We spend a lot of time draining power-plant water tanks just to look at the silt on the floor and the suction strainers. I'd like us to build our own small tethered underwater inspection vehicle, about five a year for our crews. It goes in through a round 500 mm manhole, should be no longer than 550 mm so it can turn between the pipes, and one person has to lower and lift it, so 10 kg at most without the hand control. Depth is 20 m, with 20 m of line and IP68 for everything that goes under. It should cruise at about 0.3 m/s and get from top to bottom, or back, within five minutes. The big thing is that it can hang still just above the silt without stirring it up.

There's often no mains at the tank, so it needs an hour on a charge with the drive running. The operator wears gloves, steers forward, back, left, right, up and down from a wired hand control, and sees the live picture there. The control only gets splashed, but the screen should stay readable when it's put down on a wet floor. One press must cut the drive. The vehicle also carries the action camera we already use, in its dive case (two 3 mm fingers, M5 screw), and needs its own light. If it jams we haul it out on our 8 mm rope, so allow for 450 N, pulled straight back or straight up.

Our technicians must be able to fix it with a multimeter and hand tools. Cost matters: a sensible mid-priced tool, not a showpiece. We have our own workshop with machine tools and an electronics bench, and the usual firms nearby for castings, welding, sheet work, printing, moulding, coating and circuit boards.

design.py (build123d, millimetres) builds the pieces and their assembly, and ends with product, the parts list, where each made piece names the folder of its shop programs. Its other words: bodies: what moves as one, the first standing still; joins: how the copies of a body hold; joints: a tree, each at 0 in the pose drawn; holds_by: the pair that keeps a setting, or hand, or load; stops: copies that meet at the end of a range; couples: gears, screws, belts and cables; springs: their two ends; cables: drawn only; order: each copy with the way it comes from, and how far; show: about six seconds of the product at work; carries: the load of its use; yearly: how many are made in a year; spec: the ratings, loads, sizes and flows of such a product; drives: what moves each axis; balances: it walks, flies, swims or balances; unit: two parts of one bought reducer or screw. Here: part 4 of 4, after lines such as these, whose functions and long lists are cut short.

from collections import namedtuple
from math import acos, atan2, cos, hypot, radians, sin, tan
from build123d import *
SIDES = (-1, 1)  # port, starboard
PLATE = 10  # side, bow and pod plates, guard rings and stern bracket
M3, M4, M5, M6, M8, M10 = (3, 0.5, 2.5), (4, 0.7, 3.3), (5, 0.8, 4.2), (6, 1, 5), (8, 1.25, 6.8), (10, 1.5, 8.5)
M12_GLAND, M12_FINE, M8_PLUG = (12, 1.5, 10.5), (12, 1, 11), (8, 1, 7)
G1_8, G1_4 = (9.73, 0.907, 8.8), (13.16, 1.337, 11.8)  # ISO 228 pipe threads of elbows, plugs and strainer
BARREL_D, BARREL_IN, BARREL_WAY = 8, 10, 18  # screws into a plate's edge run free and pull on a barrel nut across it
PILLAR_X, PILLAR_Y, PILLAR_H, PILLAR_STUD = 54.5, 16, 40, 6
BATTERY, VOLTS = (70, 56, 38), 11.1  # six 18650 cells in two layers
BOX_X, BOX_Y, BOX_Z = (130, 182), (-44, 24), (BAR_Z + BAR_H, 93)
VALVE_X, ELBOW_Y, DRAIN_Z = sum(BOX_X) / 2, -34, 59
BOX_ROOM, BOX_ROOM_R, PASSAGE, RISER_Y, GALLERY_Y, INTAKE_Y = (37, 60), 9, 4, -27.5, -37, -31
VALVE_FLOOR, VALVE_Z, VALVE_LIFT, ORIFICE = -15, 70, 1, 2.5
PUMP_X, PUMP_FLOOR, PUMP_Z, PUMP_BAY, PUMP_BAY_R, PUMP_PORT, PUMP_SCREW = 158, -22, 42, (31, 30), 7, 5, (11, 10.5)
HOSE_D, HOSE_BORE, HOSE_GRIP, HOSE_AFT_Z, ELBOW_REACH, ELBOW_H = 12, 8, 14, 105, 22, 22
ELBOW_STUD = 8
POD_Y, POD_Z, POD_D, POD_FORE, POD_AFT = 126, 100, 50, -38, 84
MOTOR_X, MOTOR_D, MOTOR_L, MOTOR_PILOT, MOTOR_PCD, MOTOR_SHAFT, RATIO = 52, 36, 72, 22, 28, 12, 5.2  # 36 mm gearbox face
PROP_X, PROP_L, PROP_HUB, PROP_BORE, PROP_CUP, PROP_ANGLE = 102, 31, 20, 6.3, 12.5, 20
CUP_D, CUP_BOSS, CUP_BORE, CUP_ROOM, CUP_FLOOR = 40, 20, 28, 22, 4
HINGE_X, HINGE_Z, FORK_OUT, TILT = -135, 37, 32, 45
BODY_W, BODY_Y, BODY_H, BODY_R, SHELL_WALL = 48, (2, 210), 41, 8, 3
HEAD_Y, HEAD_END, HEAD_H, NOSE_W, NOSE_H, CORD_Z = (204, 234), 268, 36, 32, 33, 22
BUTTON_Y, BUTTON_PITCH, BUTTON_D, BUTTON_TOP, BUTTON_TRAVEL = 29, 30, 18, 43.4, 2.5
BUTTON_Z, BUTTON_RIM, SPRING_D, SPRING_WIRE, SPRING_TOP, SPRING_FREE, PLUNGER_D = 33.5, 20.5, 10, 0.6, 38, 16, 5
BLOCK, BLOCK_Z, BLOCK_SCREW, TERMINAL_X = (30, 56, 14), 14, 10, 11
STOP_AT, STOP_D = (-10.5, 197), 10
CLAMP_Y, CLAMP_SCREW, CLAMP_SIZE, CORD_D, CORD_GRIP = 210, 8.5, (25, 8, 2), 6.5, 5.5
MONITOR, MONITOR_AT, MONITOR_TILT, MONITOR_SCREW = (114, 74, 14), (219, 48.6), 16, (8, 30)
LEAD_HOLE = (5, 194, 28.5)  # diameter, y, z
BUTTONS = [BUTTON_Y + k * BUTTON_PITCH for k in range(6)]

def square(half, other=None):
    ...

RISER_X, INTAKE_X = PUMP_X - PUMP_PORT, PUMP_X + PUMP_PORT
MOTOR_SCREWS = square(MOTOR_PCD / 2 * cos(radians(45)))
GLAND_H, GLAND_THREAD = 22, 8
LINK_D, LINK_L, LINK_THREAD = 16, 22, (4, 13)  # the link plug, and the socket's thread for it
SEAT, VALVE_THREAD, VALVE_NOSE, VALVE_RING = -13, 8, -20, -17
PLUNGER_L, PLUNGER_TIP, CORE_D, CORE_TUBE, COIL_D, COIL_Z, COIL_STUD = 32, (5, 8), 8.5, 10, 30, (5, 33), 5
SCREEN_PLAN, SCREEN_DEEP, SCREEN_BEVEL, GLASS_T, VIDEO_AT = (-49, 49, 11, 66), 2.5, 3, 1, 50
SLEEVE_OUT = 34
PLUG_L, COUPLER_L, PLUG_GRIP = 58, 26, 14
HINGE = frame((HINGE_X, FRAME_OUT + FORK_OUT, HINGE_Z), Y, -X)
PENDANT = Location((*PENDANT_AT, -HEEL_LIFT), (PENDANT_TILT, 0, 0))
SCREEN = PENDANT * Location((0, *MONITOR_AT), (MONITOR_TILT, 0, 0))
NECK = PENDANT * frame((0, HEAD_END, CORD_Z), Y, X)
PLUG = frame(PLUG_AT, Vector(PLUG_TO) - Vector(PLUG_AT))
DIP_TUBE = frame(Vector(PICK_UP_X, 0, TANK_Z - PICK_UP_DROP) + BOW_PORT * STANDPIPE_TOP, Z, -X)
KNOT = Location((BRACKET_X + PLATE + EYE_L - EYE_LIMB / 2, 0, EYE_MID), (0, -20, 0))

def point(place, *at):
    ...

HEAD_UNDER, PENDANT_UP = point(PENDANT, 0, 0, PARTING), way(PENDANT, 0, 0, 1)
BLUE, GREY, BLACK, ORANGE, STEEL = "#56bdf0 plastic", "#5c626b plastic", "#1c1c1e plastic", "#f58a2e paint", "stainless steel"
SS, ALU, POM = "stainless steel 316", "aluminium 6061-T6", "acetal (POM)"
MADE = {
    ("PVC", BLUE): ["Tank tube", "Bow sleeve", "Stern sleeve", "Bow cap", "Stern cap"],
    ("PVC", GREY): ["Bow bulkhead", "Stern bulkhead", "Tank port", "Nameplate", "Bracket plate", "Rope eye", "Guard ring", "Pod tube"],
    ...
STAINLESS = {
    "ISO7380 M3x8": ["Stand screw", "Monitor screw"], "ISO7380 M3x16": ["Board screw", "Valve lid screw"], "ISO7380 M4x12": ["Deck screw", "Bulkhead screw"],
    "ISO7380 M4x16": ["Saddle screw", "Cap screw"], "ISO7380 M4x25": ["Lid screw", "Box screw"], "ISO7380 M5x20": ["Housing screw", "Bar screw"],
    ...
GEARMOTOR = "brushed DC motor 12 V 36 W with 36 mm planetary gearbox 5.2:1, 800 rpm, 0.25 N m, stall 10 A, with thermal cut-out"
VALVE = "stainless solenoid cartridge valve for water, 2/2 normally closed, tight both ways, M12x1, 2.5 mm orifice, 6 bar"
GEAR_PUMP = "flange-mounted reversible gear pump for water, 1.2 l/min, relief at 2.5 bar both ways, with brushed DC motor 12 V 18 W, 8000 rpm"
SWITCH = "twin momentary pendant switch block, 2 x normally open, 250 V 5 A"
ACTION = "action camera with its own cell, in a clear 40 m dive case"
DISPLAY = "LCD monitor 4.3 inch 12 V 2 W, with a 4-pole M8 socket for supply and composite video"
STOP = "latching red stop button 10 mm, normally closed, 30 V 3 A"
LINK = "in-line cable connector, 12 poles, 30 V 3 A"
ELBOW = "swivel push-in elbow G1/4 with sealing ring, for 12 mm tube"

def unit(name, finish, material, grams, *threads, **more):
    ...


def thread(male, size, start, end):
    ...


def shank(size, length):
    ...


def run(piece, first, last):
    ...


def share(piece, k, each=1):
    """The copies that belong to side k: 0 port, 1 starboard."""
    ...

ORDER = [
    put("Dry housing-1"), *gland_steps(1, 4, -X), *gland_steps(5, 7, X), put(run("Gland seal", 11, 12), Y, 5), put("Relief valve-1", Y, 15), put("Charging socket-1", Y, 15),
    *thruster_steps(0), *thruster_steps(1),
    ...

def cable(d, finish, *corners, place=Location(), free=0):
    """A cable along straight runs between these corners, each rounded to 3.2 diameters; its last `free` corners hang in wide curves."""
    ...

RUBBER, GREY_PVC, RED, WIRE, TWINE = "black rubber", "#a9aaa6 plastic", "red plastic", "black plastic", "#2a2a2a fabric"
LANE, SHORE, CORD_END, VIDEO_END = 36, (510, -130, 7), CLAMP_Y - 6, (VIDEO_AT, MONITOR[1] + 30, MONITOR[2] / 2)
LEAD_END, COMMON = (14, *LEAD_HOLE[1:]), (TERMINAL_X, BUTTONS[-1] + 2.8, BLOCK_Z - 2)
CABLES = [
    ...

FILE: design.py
    cable(CORD_D, RUBBER, point(PENDANT, 0, CORD_END, CORD_Z), point(NECK, 0, 0, SLEEVE_OUT + 23), point(PLUG, 0, 0, PLUG_L + COUPLER_L + 24), point(PLUG, 0, 0, PLUG_L + COUPLER_L - PLUG_GRIP)),
    cable(2.6, RUBBER, point(SCREEN, *VIDEO_END), point(SCREEN, VIDEO_END[0], VIDEO_END[1] + 9, VIDEO_END[2]), point(SCREEN, VIDEO_END[0] - 18, VIDEO_END[1] + 9, 0),
          *[point(PENDANT, *at) for at in ((34, 250, 42), (46, 222, 33), (44, *LEAD_HOLE[1:]), LEAD_END)]),
    cable(1, RED, LEAD_END, (9, 195, 26), (9, 195, COMMON[2]), COMMON, place=PENDANT),  # the monitor's supply, behind the stop button
    *[cable(1, colour, LEAD_END, (x, 196, CORD_Z + 4), (x, CORD_END, CORD_Z + 2), place=PENDANT) for x, colour in ((0.5, WIRE), (2, "yellow plastic"))],  # its ground and video
    *[cable(1.2, colour, (x / 2, CORD_END, CORD_Z - 1), (x, CORD_END - 7, CORD_Z - 1), (x, CORD_END - 7, BLOCK_Z - 1.2), (x, y, BLOCK_Z - 1.2), (2.8 - TERMINAL_X, y, BLOCK_Z - 1.2), place=PENDANT)
      for x, y, colour in zip((3.5, 2, 0.5, -1, -2.5, -4), BUTTONS, (f"{c} plastic" for c in ("white", "yellow", "green", "blue", "brown", "orange")))],
    cable(1.2, RED, (-1, CORD_END, CORD_Z + 2), (-1, CORD_END - 5, CORD_Z + 3), (STOP_AT[0] + 4, STOP_AT[1], CORD_Z + 3), place=PENDANT),
    cable(1.2, RED, (*STOP_AT, BODY_H - 18), (*STOP_AT, 9), (TERMINAL_X, STOP_AT[1], 9), COMMON, place=PENDANT),
    cable(1.2, "violet plastic", COMMON, (7, CORD_END - 6, COMMON[2]), (6, CORD_END - 6, CORD_Z), (2.5, CORD_END, CORD_Z), place=PENDANT),  # back down the tether to the main relay
]

PROPELLERS = ("port propeller", "starboard propeller")
COMMANDS = ("forward", "back", "left", "right", "down", "up")
INTAKE, TANK_MOUTH = [BOX_X[1] - 2, INTAKE_Y, PUMP_Z], list(point(DIP_TUBE, 0, 0, 2))
PUMP_PORTS = [[x, PUMP_FLOOR - 1, PUMP_Z] for x in (INTAKE_X, RISER_X)]

product = {
    "name": "Inspection ROV with pendant",
    "yearly": 5,
    "pieces": {
        **{name: {"folder": name.lower().replace(" ", "_"), "material": material, "finish": finish} for (material, finish), made in MADE.items() for name in made},
        **{name: {"bought": size, "material": SS, "finish": STEEL} for size, bought in STAINLESS.items() for name in bought},
        **{f"{at} barrel nut": unit("barrel nut M5, 8 x 10", STEEL, SS, 2.7, thread(False, M5, (-BARREL_D / 2, 0, 0), (BARREL_D / 2, 0, 0))) for at in ("Bow", "Stern", "Arm")},
        "Band": unit("worm-drive band clamp DIN 3017, 12 wide, 130 to 150", STEEL, SS, 44, flexible=True),
        "End plug": unit("hexagon-head taper plug R1/8", STEEL, SS, 9, shank(G1_8, 8)),
        "Gland seal": unit("flat sealing washer 12 x 16 x 1.5", RUBBER, "rubber NBR", 0.2),
        "Relief valve": unit("pressure relief valve M12x1.5 with vacuum-test port, opens outward at 0.3 bar", "black anodised aluminium", "aluminium", 8, shank(M12_GLAND, GLAND_THREAD)),
        "Charging socket": unit("underwater bulkhead socket M12x1.5, 3 poles, 30 V 5 A, watertight when open, with leads", STEEL, SS, 14, shank(M12_GLAND, GLAND_THREAD),
                                thread(True, M12_FINE, (0, 0, LINK_THREAD[0]), (0, 0, LINK_THREAD[1]))),
        "Link plug": unit("sealed screw cap for the bulkhead socket, with a link between two poles", RED, POM, 6, thread(False, M12_FINE, (0, 0, 0), (0, 0, LINK_THREAD[1] - LINK_THREAD[0] + 2))),
        "Gland": {"bought": "GLAND M12", "finish": BLACK},
        "Bearing inner ring": {"bought": "BEARING 626"},
        "Bearing outer ring": {"bought": "BEARING 626"},
        "Pod O-ring": {"bought": "ORING 38x2.5", "material": "rubber NBR"},
        "Window O-ring": {"bought": "ORING 32x2", "material": "rubber NBR"},
        "Cushion O-ring": {"bought": "ORING 24x2", "material": "rubber NBR"},
        "Collar O-ring": {"bought": "ORING 12x1.5", "material": "rubber NBR"},
        "Nose O-ring": {"bought": "ORING 5.7x1.5", "material": "rubber NBR"},
        "Pump O-ring": {"bought": "ORING 5x1.5", "material": "rubber NBR"},
        "Drain washer": unit("flat sealing washer 8 x 16 x 2, 60 Shore A", "white rubber", "rubber EPDM", 0.4),
        "Housing O-ring": unit("O-ring, 122 bore, 2.5 cord", RUBBER, "rubber NBR", 2.4),
        "Valve O-ring": unit("O-ring, 61 bore, 2.5 cord", RUBBER, "rubber NBR", 1.2),
        "Lip seal": unit("shaft lip seal 6 x 16 x 7 for 5 bar, ribbed rubber outside", RUBBER, "rubber NBR", 2),
        "Gearmotor": unit(GEARMOTOR, "zinc steel", "steel", 210, *[thread(False, M3, (*at, 0), (*at, -6)) for at in MOTOR_SCREWS]),
        "Gearmotor armature": unit(GEARMOTOR, "copper", "steel", 80),
        "Gearmotor output": unit(GEARMOTOR, "steel", "steel", 25),
        "Valve": unit(VALVE, STEEL, SS, 27, shank(M12_FINE, VALVE_THREAD), thread(True, M8, (0, 0, COIL_Z[1]), (0, 0, COIL_Z[1] + COIL_STUD))),
        "Valve plunger": unit(VALVE, STEEL, "stainless steel 430", 12),
        "Valve coil": unit("solenoid coil 12 V 8 W, 30 x 28 in a steel shell, for a 10 mm armature tube", BLACK, "PBT", 90),
        "Pump": unit(GEAR_PUMP, STEEL, SS, 85),
        "Pump rotor": unit(GEAR_PUMP, "copper", "steel", 22),
        **{f"{at} elbow": unit(ELBOW, BLACK, "PBT", 26, shank(G1_4, ELBOW_STUD)) for at in ("Tank", "Box")},
        **{f"{at} elbow collar": unit(ELBOW, "#3a3fb0 plastic", POM, 0.5) for at in ("Tank", "Box")},
        "Strainer": unit("suction strainer R1/8, 0.2 mm mesh", STEEL, SS, 9, shank(G1_8, 8)),
        "Riser plug": unit("flush blanking plug M6 with sealant on its thread", STEEL, SS, 1.5, shank(M6, 8)),
        "Drain plug": unit("knurled bleed screw M8 with a vent slot", BLACK, "PA6", 2, shank(M8, 7)),
        "Ballast hose": unit("polyurethane hose 12 x 8", "#e8641b plastic", "TPU", 22, tube=HOSE_D),
        "Recovery rope": unit("braided polyester rope 8 mm", "#ddd5cc fabric", "fabric", 12),
        "Penetrator": unit("potted cable penetrator M10 with sealing ring", "red anodised aluminium", "aluminium", 6, shank(M10, PLATE + CUP_FLOOR)),
        "Battery": unit("lithium-ion battery pack 3S2P 18650, 11.1 V 7 Ah 20 A, with protection board and thermistor", "#2757a8 plastic", "PVC", 310),
        "Pillar": unit("nylon hexagon pillar M3 x 40, male and female", "white plastic", "PA6", 1, shank(M3, PILLAR_STUD), thread(False, M3, (0, 0, PILLAR_H), (0, 0, PILLAR_H - 10))),
        "Board spacer": unit("nylon spacer 3.2 x 6 x 4", "white plastic", "PA6", 0.1),
        "Live camera": unit("board camera 19 x 19, 12 V 1 W, with M12 lens, composite video", BLACK, "FR4", 9),
        "Camera case": unit(ACTION, "clear", "PC", 62),
        "Camera door": unit(ACTION, "clear", "PC", 15),
        "Recording camera": unit(ACTION, BLACK, "ABS", 75),
        "Thumb screw": unit("action-camera thumb screw M5", BLACK, SS, 9, shank(M5, 22)),
        "Switch block": unit(SWITCH, BLACK, "PBT", 36, *[thread(False, M3, (*at, 0), (*at, 7)) for at in square(TERMINAL_X, BUTTON_PITCH / 2)]),
        "Switch plunger": unit(SWITCH, "white plastic", POM, 0.7),
        "Button hood": unit("silicone button hood 21 mm", "clear", "silicone", 1.2),
        "Stop button": unit(STOP, RED, "PA6", 4, shank((STOP_D, 0.75), 10)),
        "Stop button nut": unit(STOP, "nickel", "brass", 0.8, thread(False, (STOP_D, 0.75), (0, 0, 0), (0, 0, 2))),
        "Grommet": unit("rubber grommet, 5 mm hole, 2.4 bore", RUBBER, "rubber EPDM", 0.2),
        "Cable sleeve": unit("rubber cable sleeve for a 14 mm neck", RUBBER, "rubber EPDM", 5),
        "Sleeve clip": unit("wire hose clip 19 mm", STEEL, "stainless steel 304", 3),
        "Monitor": unit(DISPLAY, BLACK, "ABS", 110, *[thread(False, M3, (side * MONITOR_SCREW[0], MONITOR_SCREW[1], 0), (side * MONITOR_SCREW[0], MONITOR_SCREW[1], 6)) for side in SIDES],
                        thread(True, M8_PLUG, (VIDEO_AT, MONITOR[1], MONITOR[2] / 2), (VIDEO_AT, MONITOR[1] + 7, MONITOR[2] / 2))),
        "Monitor glass": unit(DISPLAY, "#34425e plastic", "glass", 14),
        "Video plug": unit("screwed M8 plug, 4 poles, 30 V 3 A: supply, ground, video and screen", "nickel", "brass", 8, thread(False, M8_PLUG, (0, 0, 0), (0, 0, 8))),
        "Cable plug": unit(LINK, "#3c4048 plastic", "PVC", 18),
        "Cable socket": unit(LINK, "nickel", "brass", 14),
    },
    "bodies": {
        "frame": ["Dry housing-1"],
        **{name: [f"{name.capitalize()}-1", *share("Bearing inner ring", k, 2),
                  *[f"{piece}-{k + 1}" for piece in ("Propeller shaft", "Gearmotor output", "Set screw", "Shaft clip", "Drive pin", "Propeller washer", "Propeller nut")]]
           for k, name in enumerate(PROPELLERS)},
        **{f"armature {k + 1}": share("Gearmotor armature", k) for k in range(2)},
        "pump": ["Pump rotor-1"],
        "valve": ["Valve plunger-1"],
        "recording camera": ["Camera case-1", "Camera door-1", "Recording camera-1"],
        **{f"{name} button": share("Button", k) + share("Switch plunger", k) for k, name in enumerate(COMMANDS)},
    },
    # Set, lock and motor screws go in with threadlocker; pipe threads with sealant.
    "joins": [
        *[[piece, "Tank tube-1", "glue"] for piece in ("Bow sleeve-1", "Stern sleeve-1", "Bow bulkhead-1", "Stern bulkhead-1", "Nameplate-1")],  # solvent cement
        ["Bow cap-1", "Bow sleeve-1", "glue"], ["Stern cap-1", "Stern sleeve-1", "glue"], ["Tank port-1", "Bow sleeve-1", "glue"],
        *[[band, "Tank tube-1", "clamp"] for band in run("Band", 1, 2)],
        ["Standpipe-1", "Tank port-1", "glue"], ["Standpipe-1", "Bow bulkhead-1", "glue"], ["Dip tube-1", "Bow bulkhead-1", "glue"],  # epoxy
        ["Ballast hose-1", "Tank elbow-1", "press"], ["Ballast hose-1", "Box elbow-1", "press"],  # pushed in, and gripped by toothed collets
        ["Recovery rope-1", "Rope eye-1", "linked"],
        ["Battery pad-1", "Tray-1", "glue"], *[[pad, "Battery-1", "glue"] for pad in run("Battery pad", 2, 3)], *[[buffer, "Housing lid-1", "glue"] for buffer in run("Battery buffer", 1, 2)],  # self-adhesive
        ["Lamp board-1", "Optics cup-1", "glue"],  # heat-conducting glue
        ["Thumb nut-1", "Camera mount-1", "snap"],
        *[[f"Lip seal-{n + 1}", f"Pod nose-{n // 2 + 1}", "press"] for n in range(4)],
        *[[f"Shaft clip-{n}", f"Propeller shaft-{n}", "snap"] for n in (1, 2)],
        *[[f"Button-{n}", f"Switch plunger-{n}", "press"] for n in range(1, 7)],  # no load rests on the grip: the hood's lip keeps the button in
        *[[hood, "Pendant body-1", "snap"] for hood in run("Button hood", 1, 6)],
        ["Cable sleeve-1", "Pendant body-1", "press"], ["Sleeve clip-1", "Cable sleeve-1", "clamp"],
        *[[disc, "Cylinder shell-1", "glue"] for disc in run("Perforated disc", 1, 2)],
        ["Pendant body-1", "Cylinder shell-1", "rests"],  # its head on the cylinder, its heel on the floor
    ],
    "joints": [
        *[{"name": name, "type": "hinge", "on": "frame", "moves": name, "at": [PROP_X, side * POD_Y, POD_Z], "axis": [1, 0, 0]} for name, side in zip(PROPELLERS, SIDES)],
        *[{"name": f"armature {k + 1}", "type": "hinge", "on": "frame", "moves": f"armature {k + 1}", "at": [0, side * POD_Y, POD_Z], "axis": [1, 0, 0]} for k, side in enumerate(SIDES)],
        {"name": "pump", "type": "hinge", "on": "frame", "moves": "pump", "at": [PUMP_X, PUMP_FLOOR, PUMP_Z], "axis": [0, 1, 0]},
        {"name": "valve", "type": "slide", "on": "frame", "moves": "valve", "at": [VALVE_X, VALVE_FLOOR, VALVE_Z], "axis": [0, 1, 0], "range": [0, VALVE_LIFT]},
        {"name": "camera tilt", "type": "hinge", "on": "frame", "moves": "recording camera", "at": list(HINGE.position), "axis": [0, -1, 0], "range": [0, TILT],
         "holds_by": ["Camera mount-1", "Camera case-1"]},
        *[{"name": name, "type": "slide", "on": "frame", "moves": f"{name} button", "at": list(point(PENDANT, 0, y, BUTTON_Z)), "axis": list(-PENDANT_UP), "range": [0, BUTTON_TRAVEL]}
          for name, y in zip(COMMANDS, BUTTONS)],
    ],
    "stops": [
        *[{"joint": "valve", "at": at, "between": ["Valve plunger-1", "Valve-1"]} for at in (0, VALVE_LIFT)],
        *[{"joint": "camera tilt", "at": at, "between": ["Camera case-1", "Camera mount-1"]} for at in (0, TILT)],
        *[{"joint": name, "at": at, "between": [f"Switch plunger-{k + 1}", f"Switch block-{k // 2 + 1}"]} for k, name in enumerate(COMMANDS) for at in (0, BUTTON_TRAVEL)],
    ],
    "couples": [{"follows": f"armature {k + 1}", "drive": name, "ratio": RATIO, "between": share("Gearmotor armature", k) + share("Gearmotor output", k), "unit": True}
                for k, name in enumerate(PROPELLERS)],
    "springs": [{"copy": f"Button spring-{k + 1}", "from": ["frame", list(point(PENDANT, 0, y, BLOCK_Z + BLOCK[2]))], "to": [f"{name} button", list(point(PENDANT, 0, y, SPRING_TOP))]}
                for k, (name, y) in enumerate(zip(COMMANDS, BUTTONS))],
    "drives": [
        *[{"joint": name, "by": share("Gearmotor", k) + share("Gearmotor armature", k), "rated": 0.25, "peak": 0.8, "speed": 4400} for k, name in enumerate(PROPELLERS)],
        {"joint": "pump", "by": ["Pump-1", "Pump rotor-1"], "rated": 0.01, "peak": 0.025, "speed": 48000},
        {"joint": "valve", "by": ["Valve-1", "Valve plunger-1"], "rated": 7, "peak": 9, "speed": 50},
    ],
    "balances": True,
    # Supply: battery 11.1 V, 7 Ah, 20 A, through the XT30 plug J1 to the fuse F2 and the main relay K5. Behind K5 the motors' and the ballast's fuses stand side by side,
    #   so that no motor fault stops the ballast.
    # Control rail, 11.1 V, fuse F2 2 A: by J9 through the link plug on the housing, up the control cable (J2) to the stop button, and from there to the buttons' common
    #   jumper, to the monitor's plug, and by the violet core back down to K5. The stop button, or a lost cable, takes the power off thrusters, pump and valve.
    #   The link plug is the main switch: with it out, tether and drives are dead. All five relays have 9 V coils, as they hang behind 40 m of core.
    # Charging: a 12.6 V 1.5 A lithium charger goes into the link plug's socket, with the relief valve's cap off, and reaches the battery by J9 and F2 over 0.1 ohm,
    #   in 5 hours; the pack's protection board balances the cells and cuts off on its thermistor.
    # Motor rail, 11.1 V, fuse F1 15 A: 3 A a motor, 10 A at stall. Bridge K1/K2 feeds J3 and the port motor's cable, bridge K3/K4 J4 and the starboard
    #   one's. Each bridge has its own resetting 4 A fuse (F5, F6) and each lead a suppressor; the relays switch 20 A at 16 V DC, and a reversal at full speed takes 17.
    # Lamp (0.2 A, J5) and live camera (0.1 A, J6) hang on the motor rail behind F3, 1 A; its signal goes by J8 and the video cable to the monitor.
    # Ballast rail, 11.1 V, fuse F4 4 A: the down and up buttons run the pump (1.5 A, limited to 2.9) one way or the other through the bridge U1, and either opens
    #   the valve (0.7 A) through Q1 or Q2; both are reached by J7 and the grey four-core cable. Each of these inputs draws 8 mA, which a damp plug does not pass.
    # The recording camera has its own cell.
    "cables": CABLES,
    "order": ORDER,
    "show": [
        {"light": True, "seconds": 0.3},
        {"move": {"down": BUTTON_TRAVEL, "valve": VALVE_LIFT}, "seconds": 0.2},
        {"move": {"pump": 1080, "camera tilt": 30}, "seconds": 0.7, "steady": True},
        {"move": {"down": 0, "valve": 0, "forward": BUTTON_TRAVEL}, "seconds": 0.2},
        {"move": {"port propeller": 1080, "starboard propeller": -1080}, "seconds": 2, "steady": True},
        {"move": {"forward": 0, "right": BUTTON_TRAVEL}, "seconds": 0.2},
        {"move": {"port propeller": 1800, "starboard propeller": -360}, "seconds": 1.5, "steady": True},
        {"move": {"right": 0, "up": BUTTON_TRAVEL, "valve": VALVE_LIFT}, "seconds": 0.2},
        {"move": {"pump": 0, "camera tilt": 0}, "seconds": 0.7, "steady": True},
        {"move": {"up": 0, "valve": 0}, "seconds": 0.2},
    ],
    "carries": [{"on": ["Rope eye-1"], "newtons": 450, "way": [1, 0, 0]}],
    # IP68 is the vehicle's; pendant and monitor stay ashore and only bear splashes
    "spec": {"grams": 9000, "volts": VOLTS, "watts": 75, "ip": 68, "run_hours": 1,
             "loads": [{"on": "Rope eye-1", "newtons": 450, "way": [0, 0, 1], "at": list(KNOT.position)}],
             "flows": [{"of": "water", "bar": 2, "in": INTAKE, "out": PUMP_PORTS[0], "bore": 3},
                       {"of": "water", "bar": 4.5, "in": PUMP_PORTS[1], "out": TANK_MOUTH, "open": {"valve": VALVE_LIFT}, "shut": {"valve": 0}, "bore": 1.5}]},
}
